Subject: Covered cable manager for our network racks

Hello,

We fit out server rooms with 19-inch racks. Patch cords hang loose in front of the switches and hide the port labels. We need a 1U horizontal cable manager: a channel on the front of the rack, with fingers above and below and a plain cover that hides the cords. We expect to take 30,000 a year. It sells in the middle of the market, so cost matters, but it must not feel flimsy.

It mounts on standard EIA-310 rails with four M6 screws, on centres of 465.1 x 31.75 mm. The front plate is nominally 482.6 mm wide and at most 43.65 mm high, in a unit of 44.45 mm. Anything behind the plate must pass between posts 450 mm apart. Please stay within 180 mm in front of the rails, cover closed, and 1 kg. Swapping a manager must not disturb its neighbours.

It should hold 24 cords averaging 7 mm across, with no more than half the channel filled. Single cords run from 5.5 to 8 mm. They must go in from the front, stay in with the cover open, and be able to leave upwards or downwards at least every 50 mm. Whatever they bend over must be rounded.

The cords and their hanging ends weigh up to 50 N. Under that load the manager may sag at most 1 mm into the unit below. With 10 N on one finger tip, the tip should sink 5 mm at most. Technicians also lean on the front: 100 N spread along a row must leave no permanent bend.

The cover should open at least 110 degrees, upwards or downwards as the technician chooses, stay up by itself, and come off without tools. A pull of 10 to 40 N should open it. An open cover gets knocked, so 25 N at its edge must do no lasting damage.

The rooms are indoors, at up to 40 °C. Our fire rules ask for UL 94 V-0 plastics.

Regards,
Purchasing, rack systems

**Design reasoning**

**What the brief comes down to**

The cords sit well in front of the rails, so their weight twists the back of the manager more than it bends it. With 50 N spread along the lower row, about 68 mm out, the torque is 3,400 N·mm. The second problem is the cover, which needs a hinge on either long edge and a catch on the other.

Heights below are from the middle of the unit, and depths from the panel's front face.

**1. A steel back with moulded fingers**

- *All plastic.* PC-ABS is about 87 times softer in shear than steel. To twist as little as 3 mm of steel, a plastic back would have to be about 13 mm thick.
- *All steel.* Twenty bent fingers would put sheared edges where the cords turn.
- *Chosen.* A flat steel panel takes the twist, and two moulded strips of ten fingers make the rounded cable faces. The lower strip is the upper one turned over, so one mould serves both.

**2. Panel thickness follows from twist**

The panel is S355 steel, 3 mm thick. Notches for the fingers leave a web 19.4 mm high, and the average torsion constant is about 240 mm⁴.

- *Twist at the middle:* 3,400 × 465 / (8 × 79,000 × 240) = 0.0104 rad, which is 0.9 mm at 85 mm out.
- *Room to sag:* the fingers' outer faces are at 21 mm and the unit ends at 22.2 mm. With the 1 mm allowed, that makes 2.2 mm.
- *2 mm steel* would drop about 3 mm from twist alone.
- *Folded edges* help little, because plain torsion follows thickness cubed. A 2 mm panel with two 15 mm folds has 68 × 8 / 3 = 181 mm⁴ before notching, against 342 for the flat 3 mm one.
- *A 100 N lean* puts 6,425 N·mm into each half. In the web that is 6,425 × 3 / 158 = 122 MPa of shear, or 211 MPa equivalent. S355 yields at 355 MPa.

**3. Fingers that hold cords and stay inside the unit**

Ten fingers at 44.45 mm make a strip 444.5 mm long, which ends 5 mm short of the rack slots. An eleventh would cover them.

Each finger is a trough, 11 mm wide and 15.5 mm deep at the root, with 2.2 mm walls. Its cable side is rounded to 3.6 mm and its rims to 2 mm. Beyond 85 mm the outer face slopes in to 15.7 mm. The tip sinks most, and there it has 6.5 mm before the unit ends.

The clear section between the rows is about 1,970 mm². Twenty-four 7 mm cords take 924 mm², or 47%.

Bars across the tips leave gaps of 4.5 mm. A 5.5 mm cord cannot fall out through them. Between the two rows the front stays open, 16 mm high at the tips, until the cover is on. An 8 mm cord pushes each finger aside by 1.75 mm.

**4. Fixing the strips without screws**

Eight screws a unit would mean 240,000 a year to drive. Instead, each strip straddles a long edge of the panel.

- A hollow key behind each finger passes through a notch and ties the root to a braced leg behind the panel. Ribs in front and behind carry the finger's moment as a couple.
- The rear ribs are sharp. The coated panel crushes them by 0.18 mm, which takes up most of the tolerance of the sheet.
- Four latch tongues drop 0.7 mm into windows. Their ends slope by 15 degrees and wedge out the play.
- The two middle keys locate the strip, with under 0.2 mm a side. The others have over 0.6 mm, because over a 40 °C change an end finger moves about 0.5 mm against the steel.

**5. Each edge of the cover is both hinge and catch**

A fixed hinge with a latch opens only one way. A sliding cover needs free space beside the rack. I use four identical snap clips that grip the finger-tip bars, two on each edge. Closed, they hold two parallel axes 26 mm apart, so the cover cannot turn. Pull one edge free and the other becomes the hinge; pull both and the cover is off.

The clips are acetal, for its spring and low friction. The sprung jaw is 1.6 mm thick at the root and is bent 0.6 mm in all as it lets go.

The cover's edge meets the sloping fingers at 125 degrees. A cam on the bars, which bends the jaws by about 1 mm in passing, holds it there. With its clips the cover weighs about 1.2 N, some 17 mm from the axis, so it needs at most about 0.6 N at its far edge, 34 mm out.

**6. A light, stiff cover**

The cover is 5052-H32 aluminium, 482.6 x 39 x 2 mm. It weighs about 0.10 kg. Steel 1 mm thick would weigh 0.14 kg and be less than half as stiff. The clips sit in edge notches, and their pads hide the windows that hold them.

**Making the pieces**

- **Panel, 30,000:** a two-station die pierces the holes, then blanks the outline. This asks for rounded corners and wide notches. Powder adds 0.07 mm a face, so the bare height is 43.3 mm.
- **Cover, 30,000:** one stroke of a compound die keeps it flat; then powder coat.
- **Finger strip, 60,000:** injection moulded in V-0 PC-ABS. The mould opens across the fingers, so troughs, pockets and panel groove all open that way, with 1 degree of draft. Openings above the tongues let the steel reach them.
- **Hinge clip, 120,000:** injection moulded, with two slides for the cover slot and the jaws.
- **Bought:** nothing. The rack's own four M6 screws hold the unit.

**Putting it together**

1. Lay the coated panel in a padded fixture.
2. Press on the lower strip until four latches click. I estimate 1.4 kN, so this needs a toggle press.
3. Press on the upper strip.
4. Push two clips onto each edge of the cover.
5. Snap the cover onto the finger tips, open it both ways, gauge the height and pack.

**Check against the brief**

| Target | Verdict |
|---|---|
| Rack fit, 43.65 mm high | Met: 43.44 mm coated, which leaves 0.2 mm for tolerance, and each unit is gauged. A bare panel of 43.5 mm would come to 43.64 mm and leave nothing |
| Between 450 mm posts | Met: 418 mm over the hooks behind the panel |
| 180 mm in front of rails, cover closed | Met: 146 mm |
| 1 kg | Met: 0.78 kg, of which panel 0.36 and cover 0.10 |
| Swap without disturbing neighbours | Met: cover off, four screws, draw forward |
| Half full at most | Met: 47% |
| Cords stay in | To be tested: the 4.5 mm gaps hold them between the fingers, but a slack run can bulge out between the rows, where 16 mm stands open to an 8 mm cord. This must be tried with 24 cords before release; if a run comes out, the opening needs a keeper, which isn't in the model |
| Way out every 50 mm | Met: 44.45 mm |
| Rounded where cords bend | Met: fingers 3.6 mm on the cable side and 2 mm on the rims, ends of the tip bars 1 mm. The lower edge of the strip's front wall has 1 mm too, notches included, as cords at the back of the channel would otherwise turn over a square edge |
| 1 mm into next unit | To be tested: estimate 0.5 mm, about 0.7 after creep |
| Tip sinks 5 mm | To be tested: estimate 4.8 mm at a middle finger, with the panel's twist. Fingers reaching 143.5 mm would sink about 6 mm; these reach 128.5 mm, and 6 × (128.5 / 143.5)² = 4.8 mm. The 6 mm is an estimate, so a middle finger must still be loaded with 10 N |
| 100 N lean | To be tested: estimate 250 MPa at the notches |
| Opens 110 degrees, both ways | Met: 125 |
| Cover stays up | To be tested: estimate 3 to 5 N at its edge |
| Off without tools | Met: no fasteners, and the snap jaws leave the bars after 6 mm of pull |
| Opens with a pull of 10 to 40 N | To be tested: estimate 15 to 25 N |
| 25 N knock | To be tested: jaws should take a set only from about 35 N |
| V-0 plastics | Strips met, if the grade is listed V-0 at the tongues' 1.1 mm; clips missed, as acetal burns. They weigh about 5 g each. They must be moulded in a V-0 nylon instead, and the jaws' grip, pull and set worked out afresh |
| Up to 40 °C | Not shown: the keys' 0.6 mm takes the end fingers' 0.5 mm, but the strips' creep and the clips' lasting grip have to be worked out at 40 °C |
| Middle-market cost | Not costed: pieces, tools and assembly must be priced at 30,000 a year before release |

Other trade-offs:

- The strips are a factory fit, not a service part.
- The ears are painted all over, so a bonded rack needs paint-piercing screws or washers.
- The fingers protect the jackets but do not enforce a minimum bend radius.

The model that follows still has the acetal clips. Their change holds up its release, since it concerns something you asked for.

design.py (build123d, millimetres) builds the pieces and their assembly, and ends with product, the parts list, where each made piece names the folder of its shop programs. Its other words: bodies: what moves as one, the first standing still; joins: how the copies of a body hold; joints: a tree, each at 0 in the pose drawn; holds_by: the pair that keeps a setting, or hand, or load; stops: copies that meet at the end of a range; followers: pushed along until they touch; order: each copy with the way it comes from, and how far; show: about six seconds of the product at work; stands: false if it is held, hung or bolted down; mounted: what a wall, door or bench holds; comes_out: pulls right out; limbs: a latch, tab or flap that bends as part of its piece; carries: the load of its use; yearly: how many are made in a year; spec: the ratings, loads, sizes and flows of such a product; turn: leaves its place by turning; tools: tool points with their payload.

FILE: design.py
"""1U horizontal cable manager: a steel panel, two moulded finger strips and a cover on four snap hinges."""
from math import radians, sqrt, tan

from build123d import *


COAT = 0.07  # powder, on each face
PLAY = COAT + 0.1  # a side, between mouldings and bare sheet
DRAFT, SLIDE_DRAFT = 1, 0.6
LAP = 1  # how far one feature runs into the next

# Back panel. Its front face is y = 0; heights on panel, strip and cover count from the middle of the unit.
WIDTH, HEIGHT = 482.6, 43.3  # EIA-310, 19 inch, 1U: 43.65 at most over the powder
SLOT_SPAN, SLOT_RISE, SLOT_L = 465.1, 31.75, 10.5  # EIA-310 slots for M6 or 12-24 screws
SLOT_W = 6.5  # narrow enough to leave the die its metal between slot and edge
PANEL_T = 3  # a full channel of cords twists the middle by 0.6 degrees
PANEL_R = 1.3
RELIEF_L, EDGE_Z = 420, 19  # the long edges are set back under the hooks
WINDOW_W, WINDOW_H, WINDOW_Z = 12.5, 7.5, 9.25
KEYWAY_W, KEYWAY_Z, KEYWAY_R = 14, 9.7, 3  # an open notch behind each finger; coated, it clears the key's fillets as the strip shrinks and grows
LOCATOR_W = 13  # the two middle notches are narrower and centre the strip

# Finger strip: the fingers
COUNT, PITCH, WALL = 10, 44.45, 2.2
FINGER_X = [(i - (COUNT - 1) / 2) * PITCH for i in range(COUNT)]
TOP_Z, ROOT_Z, KNEE_Y, KNEE_Z, KNEE_R = 21, 5.5, -85, 10, 100
ROOT_W, TIP_W, FLARE_W, FLARE_Y, FLARE_R = 11, 8.5, 19, -6.5, 4
RIM_R, BELLY_R = 2, 3.6
ROOT_FILLET = 0.8  # at the ears and in the spine's pockets
TROUGH_Y, RIB_Y, RIB_T = -3, -20, 1.5
PIVOT_Y, PIVOT_Z, TIP_TOP, TIP_BOTTOM = -128.5, 13, 15.7, 8  # the finger's tip; further out it would sink too far
EAR_D, EAR_GAP, EAR_R = 4.4, 4.5, 1  # ears that carry the cover; a patch cord has to spread them to pass
CAM_START, CAM_Y, CAM_R = 45, 2.3, 1.1  # a cam on each ear holds the cover open

# Finger strip: the spine in front of the panel, the hooks and latches behind it
SPINE_FRONT, SPINE_BACK, SPINE_TOP, SPINE_R = -7.2, -0.3, 20, 1.5
SKIRT_Z, FOOT_Z = 5, 1  # where the spine's front and back walls end
SKIRT_R = 1  # cords bend over the front wall's lower edge and its notches
LATCH_X, LATCH_NOTCH = [n * PITCH for n in (-4, -2, 2, 4)], (18, 14.5)  # width, height
NOTCH_X, SMALL_NOTCH = [n * PITCH for n in (-3, 3)], (7, 8.5)
HOOK_W, HOOK_CREST_Y, HOOK_FALL = 12, 1.5, 1.2
LEG_W, LEG_Y, LEG_T = 18, PANEL_T + 0.35, 3  # the hook's leg behind the panel
BRACE_T, BRACE_X, BRACE_BACK = 2.6, 4.4, 7.7  # three braces on each leg
KEY_Z, KEY_R, KEY_FILLET = KEYWAY_Z + 1, 1.8, 1.6  # a hollow key, as wide as the finger, ties the leg to its root
FOOT_SEAT, TOP_SEAT = (2.2, 3.5), (7.8, 14.5)  # ribs under the key and beside it: how far from its middle, where they start
SEAT_W, SEAT_LEAD, CRUSH = 1.6, 2, 0.18  # flat ribs in front; sharp ones behind, which the coated panel crushes
OPENING_W, TONGUE_W = 16, 10
TONGUE_Z, TONGUE_T, LATCH_BITE, LATCH_WEDGE = 3, 1.1, 0.7, 0.3  # the tongue's sloping end takes up all play
TONGUE_FOOT = (LEG_Y + 0.3, TONGUE_Z - LAP)
TONGUE_NOSE = (PANEL_T - LATCH_BITE, WINDOW_Z + WINDOW_H / 2 - LATCH_WEDGE - COAT)

# Cover
COVER_H, COVER_R, COVER_Y = 39, 6, -140
COVER_T = 2
CLIP_X = [-3 * PITCH, 2 * PITCH]  # on the upper edge; the lower edge is the same, turned over
CATCH_W, CATCH_H, CATCH_Z, CATCH_R = 10, 4, 2, 1  # a window under each pad
SWING, PULL_OFF = 125, 6  # until the cover's edge meets the fingers; until the jaws have left the ears

# Hinge clip. Its origin lies on the pivot.
CLIP_W, PAD_H, PAD_T, PAD_R, PAD_EDGE_R = 22, 20, 3, 2.5, 0.8
BRIDGE_T, CLIP_WALL, CLIP_FILLET = 2, 1.4, 0.6
ARM_END, ARM_FALL = 4, 0.3  # the clip's top is the sprung jaw
ARM_T, ARM_TIP_T = 1.6, 1
LIP_R, LIP_BITE, PRELOAD, LEAD_IN = 0.8, 0.35, 0.25, 55  # its lip, drawn unbent, PRELOAD into the ear
JAW_TOP, JAW_BOTTOM, JAW_PLAY, SEAT_R = 1, -5.2, 0.05, 1.5  # the fixed jaw
NOSE_Y, NOSE_Z, NOSE_T = 7, -3.9, 1  # its lead-in
WING_W, WING_Y = 34.5, -2  # its wings fill the bay and steer the cover in between the fingers
LEAF_T = 1.8  # the leaf behind the cover
BARB_W, BARB_H, BARB_L, BARB_LAND = 7, 0.8, 3, 0.5  # a barb on the pad's back, which a load on the hinge presses into its window
CLIP_TOP = COVER_H / 2 - PIVOT_Z
PAD_BACK = COVER_Y - PIVOT_Y - PLAY
LEAF_Y = PAD_BACK + COVER_T + 2 * PLAY
ARM_ROOT = LEAF_Y + LEAF_T
LIP_Z = EAR_D / 2 + LIP_R - LIP_BITE - PRELOAD
LIP_Y = sqrt((EAR_D / 2 + LIP_R) ** 2 - (LIP_Z + PRELOAD) ** 2)


def turned(points):
    """Points of the upper half, followed by the same turned over."""
    return points + [(-x, -z) for x, z in points]


def notch(x, width, edge, floor):
    """A notch in an upper edge, from right to left."""
    return [(x + width / 2, edge), (x + width / 2, floor), (x - width / 2, floor), (x - width / 2, edge)]


RACK_EAR = [(WIDTH / 2, HEIGHT / 2), (RELIEF_L / 2, HEIGHT / 2), (RELIEF_L / 2, EDGE_Z)]
KEYWAYS = [p for x in FINGER_X[::-1] for p in notch(x, KEYWAY_W if abs(x) > PITCH else LOCATOR_W, EDGE_Z, KEYWAY_Z)]
PANEL_OUTLINE = turned(RACK_EAR + KEYWAYS + [(-x, z) for x, z in RACK_EAR[::-1]])
SLOTS = turned([(side * SLOT_SPAN / 2, SLOT_RISE / 2) for side in (-1, 1)])
WINDOWS = turned([(x, WINDOW_Z) for x in LATCH_X])
CLIP_SEATS = [p for x in CLIP_X[::-1] for p in notch(x, CLIP_W + 4 * PLAY, COVER_H / 2, COVER_H / 2 - BRIDGE_T - 2 * PLAY)]
COVER_OUTLINE = turned([(WIDTH / 2, COVER_H / 2), *CLIP_SEATS, (-WIDTH / 2, COVER_H / 2)])
CATCHES = turned([(x, CATCH_Z) for x in CLIP_X])


def make_back_panel():
    with BuildPart() as panel:
        with BuildSketch(Plane.XZ) as blank:
            Polygon(*PANEL_OUTLINE, align=None)
            fillet([v for v in blank.vertices() if abs(v.Y) > EDGE_Z - LAP], PANEL_R)
            fillet([v for v in blank.vertices() if abs(v.Y) < KEYWAY_Z + LAP], KEYWAY_R)
            with Locations(SLOTS):
                SlotOverall(SLOT_L, SLOT_W, mode=Mode.SUBTRACT)
            with Locations(WINDOWS):
                RectangleRounded(WINDOW_W, WINDOW_H, PANEL_R, mode=Mode.SUBTRACT)
        extrude(amount=-PANEL_T)
    return panel.part


def make_cover():
    with BuildPart() as cover:
        with BuildSketch(Plane.XZ) as blank:
            Polygon(*COVER_OUTLINE, align=None)
            fillet([v for v in blank.vertices() if abs(v.X) < WIDTH / 2 - COVER_R], CATCH_R)
            fillet([v for v in blank.vertices() if abs(v.X) > WIDTH / 2 - COVER_R], COVER_R)
            with Locations(CATCHES):
                RectangleRounded(CATCH_W, CATCH_H, CATCH_R, mode=Mode.SUBTRACT)
        extrude(amount=-COVER_T)
    return cover.part


def above(root_z, knee_z, tip_z, half_width=PITCH):
    """All that lies above a line along a finger, given by its heights at root, knee and tip."""
    back = (PITCH, root_z + (root_z - knee_z) * PITCH / -KNEE_Y)
    front = (PIVOT_Y - PITCH, tip_z + (tip_z - knee_z) * PITCH / (KNEE_Y - PIVOT_Y))
    with BuildPart() as room:
        with BuildSketch(Plane.YZ) as side:
            Polygon(front, (KNEE_Y, knee_z), back, (back[0], 2 * HEIGHT), (front[0], 2 * HEIGHT), align=None)
            fillet(side.vertices().sort_by_distance((KNEE_Y, knee_z))[0], KNEE_R)
        extrude(amount=half_width, both=True)
    return room.part


def long_edges(builder, up):
    """The edges where a finger's top (up = 1) or underside (up = -1) meets its sides and nose."""
    level = [f for f in builder.faces() if f.normal_at().Z * up > 0.9]
    return [e for f in level for e in f.edges() if abs(e.tangent_at(0.5).X) < 0.99 or e.center().Y < PIVOT_Y]


def drafted(places, width, y0, y1, z0, z1, end_r=0):
    """Blocks, one at each place along x, that narrow from z0 to z1; end_r rounds their edges at z1."""
    with BuildPart() as block:
        with BuildSketch(Plane.XY.offset(z0)):
            with Locations((0, (y0 + y1) / 2)):
                Rectangle(width, y1 - y0)
        extrude(amount=z1 - z0)
        draft(block.faces().filter_by(Axis.Z, reverse=True), Plane(origin=(0, 0, z0), z_dir=(0, 0, z1 - z0)), DRAFT)
        if end_r:
            fillet(block.edges().group_by(Axis.Z)[-1 if z1 > z0 else 0], end_r)
    with BuildPart() as blocks:
        with Locations([(x, 0) for x in places]):
            add(block.part)
    return blocks.part


def finger_trough(wall=WALL):
    """The hollow of a finger."""
    root, tip = ROOT_W / 2 - wall, TIP_W / 2 - wall
    with BuildPart() as trough:
        with BuildSketch(Plane.XY.offset(TOP_Z + LAP)):
            with BuildLine():
                Polyline((tip, PIVOT_Y), (root, TROUGH_Y), (-root, TROUGH_Y), (-tip, PIVOT_Y))
                TangentArc((-tip, PIVOT_Y), (tip, PIVOT_Y), tangent=(root - tip, PIVOT_Y - TROUGH_Y))
            make_face()
        extrude(amount=-TOP_Z, taper=DRAFT)
        add(above(ROOT_Z + wall, KNEE_Z + wall, TIP_BOTTOM + wall), mode=Mode.INTERSECT)
        fillet(long_edges(trough, -1), BELLY_R - wall)
    return trough.part


def finger_ears():
    """The bar across a finger's tip. Its back is a cam that lifts the clip's lip gently and drops it steeply."""
    with BuildPart() as ears:
        with BuildSketch(Plane.YZ.shift_origin((0, PIVOT_Y, PIVOT_Z))) as section:
            with BuildLine():
                journal, corner = CenterArc((0, 0), EAR_D / 2, -90, CAM_START - 270), (CAM_Y, -EAR_D / 2)
                TangentArc(journal @ 1, corner, tangent=journal % 1)
                Line(corner, journal @ 0)
            make_face()
            fillet(section.vertices().sort_by_distance(corner)[0], CAM_R)
        extrude(amount=(PITCH - EAR_GAP) / 2, both=True)
        fillet(ears.faces().filter_by(Axis.X).edges(), EAR_R)
    return ears.part


def finger_body():
    """A finger before it is hollowed: flared at the root, level to the knee, falling to the tip."""
    root, tip, flare = ROOT_W / 2, TIP_W / 2, FLARE_W / 2
    neck, shoulder = FLARE_Y - (flare - root) / 2, FLARE_Y + (flare - root) / 2
    half = [(tip, PIVOT_Y), (root, neck), (flare, shoulder), (flare, -LAP)]
    with BuildPart() as finger:
        with BuildSketch(Plane.XY.offset(TOP_Z + LAP)) as plan:
            with BuildLine():
                Polyline(*half, *[(-x, y) for x, y in half[::-1]])
                TangentArc((-tip, PIVOT_Y), (tip, PIVOT_Y), tangent=(root - tip, PIVOT_Y - neck))
            make_face()
            fillet(plan.vertices().filter_by_position(Axis.Y, neck, shoulder), FLARE_R)
        extrude(amount=-TOP_Z, taper=DRAFT)
        add(above(ROOT_Z, KNEE_Z, TIP_BOTTOM), mode=Mode.INTERSECT)
        add(above(TOP_Z, TOP_Z, TIP_TOP), mode=Mode.SUBTRACT)
        fillet(long_edges(finger, -1), BELLY_R)
        fillet(long_edges(finger, 1), RIM_R)
        add(finger_ears())
        fillet([e for e in finger.edges(Select.NEW) if abs(e.center().X) < root], ROOT_FILLET)
    return finger.part


def seats(aside, start):
    """Two pairs of ribs that grip the panel between them, and start with a lead-in."""
    crest, full = PANEL_T + 2 * COAT - CRUSH, start + SEAT_LEAD
    with BuildPart() as ribs:
        add(drafted([-aside, aside], SEAT_W, SPINE_BACK - LAP, LAP, EDGE_Z, start))
        with BuildSketch(Plane.XY.offset(start)):
            with Locations((-aside, crest + LAP), (aside, crest + LAP)):
                RegularPolygon(LAP, 4)
        extrude(amount=EDGE_Z - start)
        with BuildSketch(Plane.YZ):
            Polygon((-LAP, start), (crest + LAP, start), (crest, full), (2 * LAP, TOP_Z), (0, TOP_Z), (0, full), align=None)
        extrude(amount=LEG_W, both=True, mode=Mode.SUBTRACT)
    return ribs.part


def hook():
    """What holds a finger to the panel: a key through the notch, a braced leg behind it, and seats."""
    with BuildPart() as part:
        add(drafted([0], LEG_W, SPINE_BACK - WALL / 2 - LAP / 2, SPINE_BACK, SPINE_TOP, FOOT_Z))
        add(drafted([0], LEG_W, LEG_Y, LEG_Y + LEG_T, EDGE_Z, FOOT_Z))
        with BuildSketch(Plane.XZ.offset(LAP)) as key:
            with Locations((0, EDGE_Z)):
                Trapezoid(ROOT_W, EDGE_Z - KEY_Z, 90 - DRAFT, rotation=180, align=(Align.CENTER, Align.MIN))
            fillet(key.vertices().group_by(Axis.Y)[0], KEY_R)
        extrude(amount=-LEG_Y - 2 * LAP)
        fillet([e for e in part.edges(Select.NEW) if e.center().Z < EDGE_Z - LAP], KEY_FILLET)
        add(drafted([-BRACE_X, 0, BRACE_X], BRACE_T, LEG_Y + LAP, BRACE_BACK, EDGE_Z, TONGUE_Z))
        add([seats(*FOOT_SEAT), seats(*TOP_SEAT)])
    return part.part


def key_hollows(wall=WALL):
    """A pocket from above in each key."""
    return drafted(FINGER_X, ROOT_W - 2 * wall, wall - WALL, LEG_Y + WALL - wall, TOP_Z + LAP, KEY_Z + wall, ROOT_FILLET)


def latch_opening(front=-LAP):
    """The gap in a saddle, through which the mould reaches the latch."""
    return drafted([0], OPENING_W, front, 2 * BRACE_BACK, TOP_Z + LAP, TONGUE_Z)


def hook_roofs():
    """The hooks' tops. The two hooks beside a latch are one saddle, which carries it."""
    back = LEG_Y + LEG_T
    with BuildPart() as roofs:
        for places, width in ((LATCH_X, PITCH + HOOK_W), ((-PITCH / 2, PITCH / 2), HOOK_W)):
            add(drafted(places, width, SPINE_BACK - LAP, back, EDGE_Z, TOP_Z))
        with BuildSketch(Plane.YZ):
            Polygon((HOOK_CREST_Y, TOP_Z), (back, TOP_Z - HOOK_FALL), (back, TOP_Z), align=None)
        extrude(amount=WIDTH / 2, both=True, mode=Mode.SUBTRACT)
        add(drafted(LATCH_X, PITCH - ROOT_W, LEG_Y, back, EDGE_Z, FOOT_Z))
        opening = latch_opening(SPINE_FRONT)
        with Locations([(x, 0) for x in LATCH_X]):
            add(opening, mode=Mode.SUBTRACT)
    return roofs.part


def latch_tongue():
    """It rises from the saddle's foot and leans forward into the panel's window."""
    (foot_y, foot_z), (nose_y, nose_z) = TONGUE_FOOT, TONGUE_NOSE
    with BuildPart() as tongue:
        with BuildSketch(Plane.YZ):
            Polygon(TONGUE_NOSE, TONGUE_FOOT, (foot_y + TONGUE_T, foot_z), (nose_y + TONGUE_T, nose_z + LATCH_WEDGE), align=None)
        extrude(amount=TONGUE_W / 2, both=True)
        add(drafted([0], TONGUE_W, 0, BRACE_BACK, FOOT_Z, TOP_Z), mode=Mode.INTERSECT)
    return tongue.part


def make_finger_strip():
    length, pocket = COUNT * PITCH, (SPINE_FRONT + WALL, SPINE_BACK - WALL, 0, SPINE_TOP - WALL, ROOT_FILLET)
    end_pocket = (PITCH - ROOT_W) / 2 - WALL
    end_x = (length - end_pocket) / 2 - WALL
    with BuildPart() as strip:
        # the spine, with its front wall cut short
        add(drafted([0], length, SPINE_FRONT, SPINE_BACK, SPINE_TOP, FOOT_Z))
        fillet(strip.edges().group_by(Axis.Z)[-1].sort_by(Axis.Y)[:-1], SPINE_R)
        add(drafted([0], WIDTH, 2 * SPINE_FRONT, SPINE_BACK - WALL, 0, SKIRT_Z), mode=Mode.SUBTRACT)
        # its notches, and the round along the front wall's lower edge
        for places, (width, height) in ((LATCH_X, LATCH_NOTCH), (NOTCH_X, SMALL_NOTCH)):
            with BuildSketch(Plane.XZ) as cut_outs:
                with Locations([(x, 0) for x in places]):
                    Trapezoid(width, height, 90 - 2 * DRAFT, align=(Align.CENTER, Align.MIN))
                fillet(cut_outs.vertices().group_by(Axis.Y)[-1], WALL)
            extrude(amount=LAP - SPINE_FRONT, mode=Mode.SUBTRACT)
        low = [e for e in strip.faces().sort_by(Axis.Y)[0].edges() if e.center().Z < LATCH_NOTCH[1] + LAP]
        fillet([e for e in low if abs(e.center().X) < length / 2 - LAP], SKIRT_R)
        # the fingers, each a trough with a cross rib
        finger, trough = finger_body(), finger_trough()
        with Locations([(x, 0) for x in FINGER_X]):
            add(finger)
            add(trough, mode=Mode.SUBTRACT)
        add(drafted(FINGER_X, ROOT_W - 2 * WALL + LAP, RIB_Y - RIB_T / 2, RIB_Y + RIB_T / 2, ROOT_Z + WALL, SPINE_TOP))
        # pockets hollow the spine between the fingers and at its ends
        add(drafted([x + PITCH / 2 for x in FINGER_X[:-1]], PITCH - ROOT_W, *pocket), mode=Mode.SUBTRACT)
        add(drafted([-end_x, end_x], end_pocket, *pocket), mode=Mode.SUBTRACT)
        # hooks and latches
        with Locations([(x, 0) for x in FINGER_X]):
            add(hook())
        add(hook_roofs())
        add(key_hollows(), mode=Mode.SUBTRACT)
        opening, tongue = latch_opening(), latch_tongue()
        with Locations([(x, 0) for x in LATCH_X]):
            add(opening, mode=Mode.SUBTRACT)
            add(tongue)
    return strip.part


def make_hinge_clip():
    seat, foot, bridge, arm_top = EAR_D / 2 + JAW_PLAY, CLIP_TOP - PAD_H, CLIP_TOP - BRIDGE_T, CLIP_TOP - ARM_FALL
    lip = (LIP_Y - LIP_R, LIP_Z - LIP_R / tan(radians(45 - LEAD_IN / 2)))
    ramp = (ARM_END, lip[1] + (ARM_END - lip[0]) * tan(radians(LEAD_IN)))
    arm = [(ARM_ROOT, CLIP_TOP - ARM_T), (lip[0], arm_top - ARM_TIP_T), lip, ramp, (ARM_END, arm_top), (LEAF_Y, CLIP_TOP)]
    jaw = [(NOSE_Y, NOSE_Z), (LAP, -seat), (-seat, -seat), (-seat, JAW_TOP), (ARM_ROOT, JAW_TOP)]
    wing = [(WING_W / 2, WING_Y), (WING_W / 2, NOSE_Y - (WING_W - CLIP_W) / 2), (CLIP_W / 2, NOSE_Y)]
    catch, barb = CATCH_Z + CATCH_H / 2 - PIVOT_Z - PLAY, PAD_BACK + BARB_H
    with BuildPart() as clip:
        # the fixed jaw's wings, pointed at 45 degrees
        with BuildSketch(Plane.YZ):
            Polygon((WING_Y - LAP, foot), (NOSE_Y, foot), *jaw[:2], (WING_Y - LAP, -seat), align=None)
        extrude(amount=WING_W / 2, both=True)
        with BuildSketch():
            Polygon(*wing, *[(-x, y) for x, y in wing[::-1]], align=None)
        extrude(amount=foot, mode=Mode.INTERSECT)
        # the bridge over the cover's edge, the leaf behind the cover, the fixed jaw and the sprung jaw with its lip
        with BuildSketch(Plane.YZ) as side:
            Polygon((PAD_BACK, CLIP_TOP), (PAD_BACK, foot), (NOSE_Y, foot), *jaw, *arm, align=None)
            for corners, radius in (([lip], LIP_R), ([jaw[2]], SEAT_R), ([*jaw[3:], *arm[:2]], CLIP_FILLET)):
                fillet([side.vertices().sort_by_distance(corner)[0] for corner in corners], radius)
        extrude(amount=CLIP_W / 2, both=True)
        # the pad in front of the cover
        with BuildSketch(Plane.XZ.offset(-PAD_BACK)) as pad:
            with Locations((0, CLIP_TOP - PAD_H / 2)):
                Rectangle(CLIP_W, PAD_H)
            fillet(pad.vertices().group_by(Axis.Y)[0], PAD_R)
        extrude(amount=PAD_T, taper=DRAFT)
        fillet(clip.faces().sort_by(Axis.Y)[0].edges(), PAD_EDGE_R)
        with BuildSketch(Plane.YZ) as cores:
            # the fixed jaw's hollow, the room under it, and the slot for the cover, flared at its mouth
            Polygon((LEAF_Y, JAW_BOTTOM), (-seat, JAW_BOTTOM), (-seat, JAW_TOP), (LEAF_Y, JAW_TOP), align=None)
            offset(amount=-CLIP_WALL)
            Polygon((ARM_ROOT, JAW_BOTTOM), (ARM_ROOT, foot - LAP), (NOSE_Y + LAP, foot - LAP), (NOSE_Y + LAP, NOSE_Z - NOSE_T), align=None)
            fillet(cores.vertices(), CLIP_FILLET)
            Polygon((PAD_BACK, bridge), (PAD_BACK, foot - LAP), (LEAF_Y + LAP, foot - LAP), (LEAF_Y, foot + LAP), (LEAF_Y, bridge), align=None)
        extrude(amount=CLIP_W, both=True, taper=-SLIDE_DRAFT, mode=Mode.SUBTRACT)
        with BuildSketch(Plane.YZ):
            # the barb for the cover's window
            Polygon((PAD_BACK - LAP, catch), (barb, catch), (barb, catch - BARB_LAND), (PAD_BACK - PLAY, catch - BARB_L), align=None)
        extrude(amount=BARB_W / 2, both=True)
    return clip.part


MIDDLE = Location((0, 0, HEIGHT / 2))
TURNED = MIDDLE * Rot(0, 180, 0)
CLIP_PLACES = [row * Location((x, PIVOT_Y, PIVOT_Z)) for row in (MIDDLE, TURNED) for x in CLIP_X]

if __name__ == "__main__":
    panel, strip, cover, clip = make_back_panel(), make_finger_strip(), make_cover(), make_hinge_clip()
    assembly = Compound(children=[
        MIDDLE * panel,  # Back panel-1
        MIDDLE * strip,  # Finger strip-1
        TURNED * strip,  # Finger strip-2
        MIDDLE * Location((0, COVER_Y, 0)) * cover,  # Cover-1
        *[place * clip for place in CLIP_PLACES],  # Hinge clip
    ])

CLIPS = [f"Hinge clip-{n}" for n in (1, 2, 3, 4)]

product = {
    "name": "1U horizontal cable manager",
    "yearly": 30000,

    "pieces": {
        "Back panel": {"folder": "back_panel", "material": "structural steel S355", "finish": "black paint"},
        "Finger strip": {"folder": "finger_strip", "material": "PC-ABS V0", "finish": "black plastic"},
        "Cover": {"folder": "cover", "material": "aluminium 5052-H32", "finish": "#2b2c31 paint"},
        "Hinge clip": {"folder": "hinge_clip", "material": "acetal (POM)", "finish": "#2b2c31 plastic"},
    },
    "bodies": {"frame": ["Back panel-1", "Finger strip-1", "Finger strip-2"], "cover": ["Cover-1", *CLIPS]},
    "joins": [[f"Finger strip-{n}", "Back panel-1", "snap"] for n in (1, 2)] + [[c, "Cover-1", "snap"] for c in CLIPS],

    "joints": [{"name": "cover", "type": "turn-slide", "on": "frame", "moves": "cover", "at": [0, PIVOT_Y, HEIGHT / 2 + PIVOT_Z],
                "axis": [0, -1, 0], "about": [-1, 0, 0], "range": {"slide": [0, PULL_OFF], "turn": [0, SWING]}, "comes_out": True,
                "holds_by": ["Hinge clip-1", "Finger strip-1"]}],
    "stops": [{"joint": "cover.turn", "at": 0, "between": ["Hinge clip-3", "Finger strip-2"]},
              {"joint": "cover.turn", "at": SWING, "between": ["Cover-1", "Finger strip-1"]}],
    "limbs": [{"name": f"jaw {n}", "of": f"Hinge clip-{n}", "range": [0, 7],
               "box": [[-CLIP_W, ARM_ROOT + PLAY, JAW_TOP + PLAY], [CLIP_W, ARM_END + LAP, CLIP_TOP + LAP]],
               "at": list((place * Pos(0, ARM_ROOT, CLIP_TOP - ARM_T / 2)).position), "axis": list(place.x_axis.direction)}
              for n, place in enumerate(CLIP_PLACES, 1)],
    "followers": [{"joint": f"jaw {n}", "between": [f"jaw {n}", f"Finger strip-{(n + 1) // 2}"], "toward": -1} for n in (1, 2, 3, 4)],
    "order": [
        {"put": ["Back panel-1"]},
        {"put": ["Finger strip-2"], "from": [0, 0, -1], "travel": 25},
        {"put": ["Finger strip-1"], "from": [0, 0, 1], "travel": 25},
        {"group": "cover", "steps": [
            {"put": ["Cover-1"]},
            {"put": CLIPS[:2], "from": [0, 0, 1], "travel": 25},
            {"put": CLIPS[2:], "from": [0, 0, -1], "travel": 25},
        ]},
        {"put": ["@cover"], "from": [0, -1, 0], "travel": 20},
    ],
    "show": [{"move": {"cover.turn": SWING}, "seconds": 2}, {"move": {"cover.turn": 0}, "seconds": 2},
             {"move": {"cover.slide": PULL_OFF}, "seconds": 1}, {"move": {"cover.slide": 0}, "seconds": 1}],
    "carries": [{"on": ["Finger strip-2"], "newtons": 50}],  # a full channel of cords and their hanging ends
    "stands": False,
    "mounted": ["Back panel-1"],
    "spec": {
        "size": [WIDTH, 150.9, HEIGHT],
        "grams": 780,
        "loads": [{"on": "Finger strip-2", "newtons": 10, "way": [0, 0, -1], "at": [PITCH / 2, PIVOT_Y, HEIGHT / 2 - PIVOT_Z]}],
        "mates": [["Back panel-1", "rack 19 1U"]],
        # The cover comes off first; then the rack's own four screws are undone, and the unit is drawn out by its fingers.
        "swap": {"pull": [0, -1, 0], "grip": "Finger strip-1", "tools": True},
    },
}
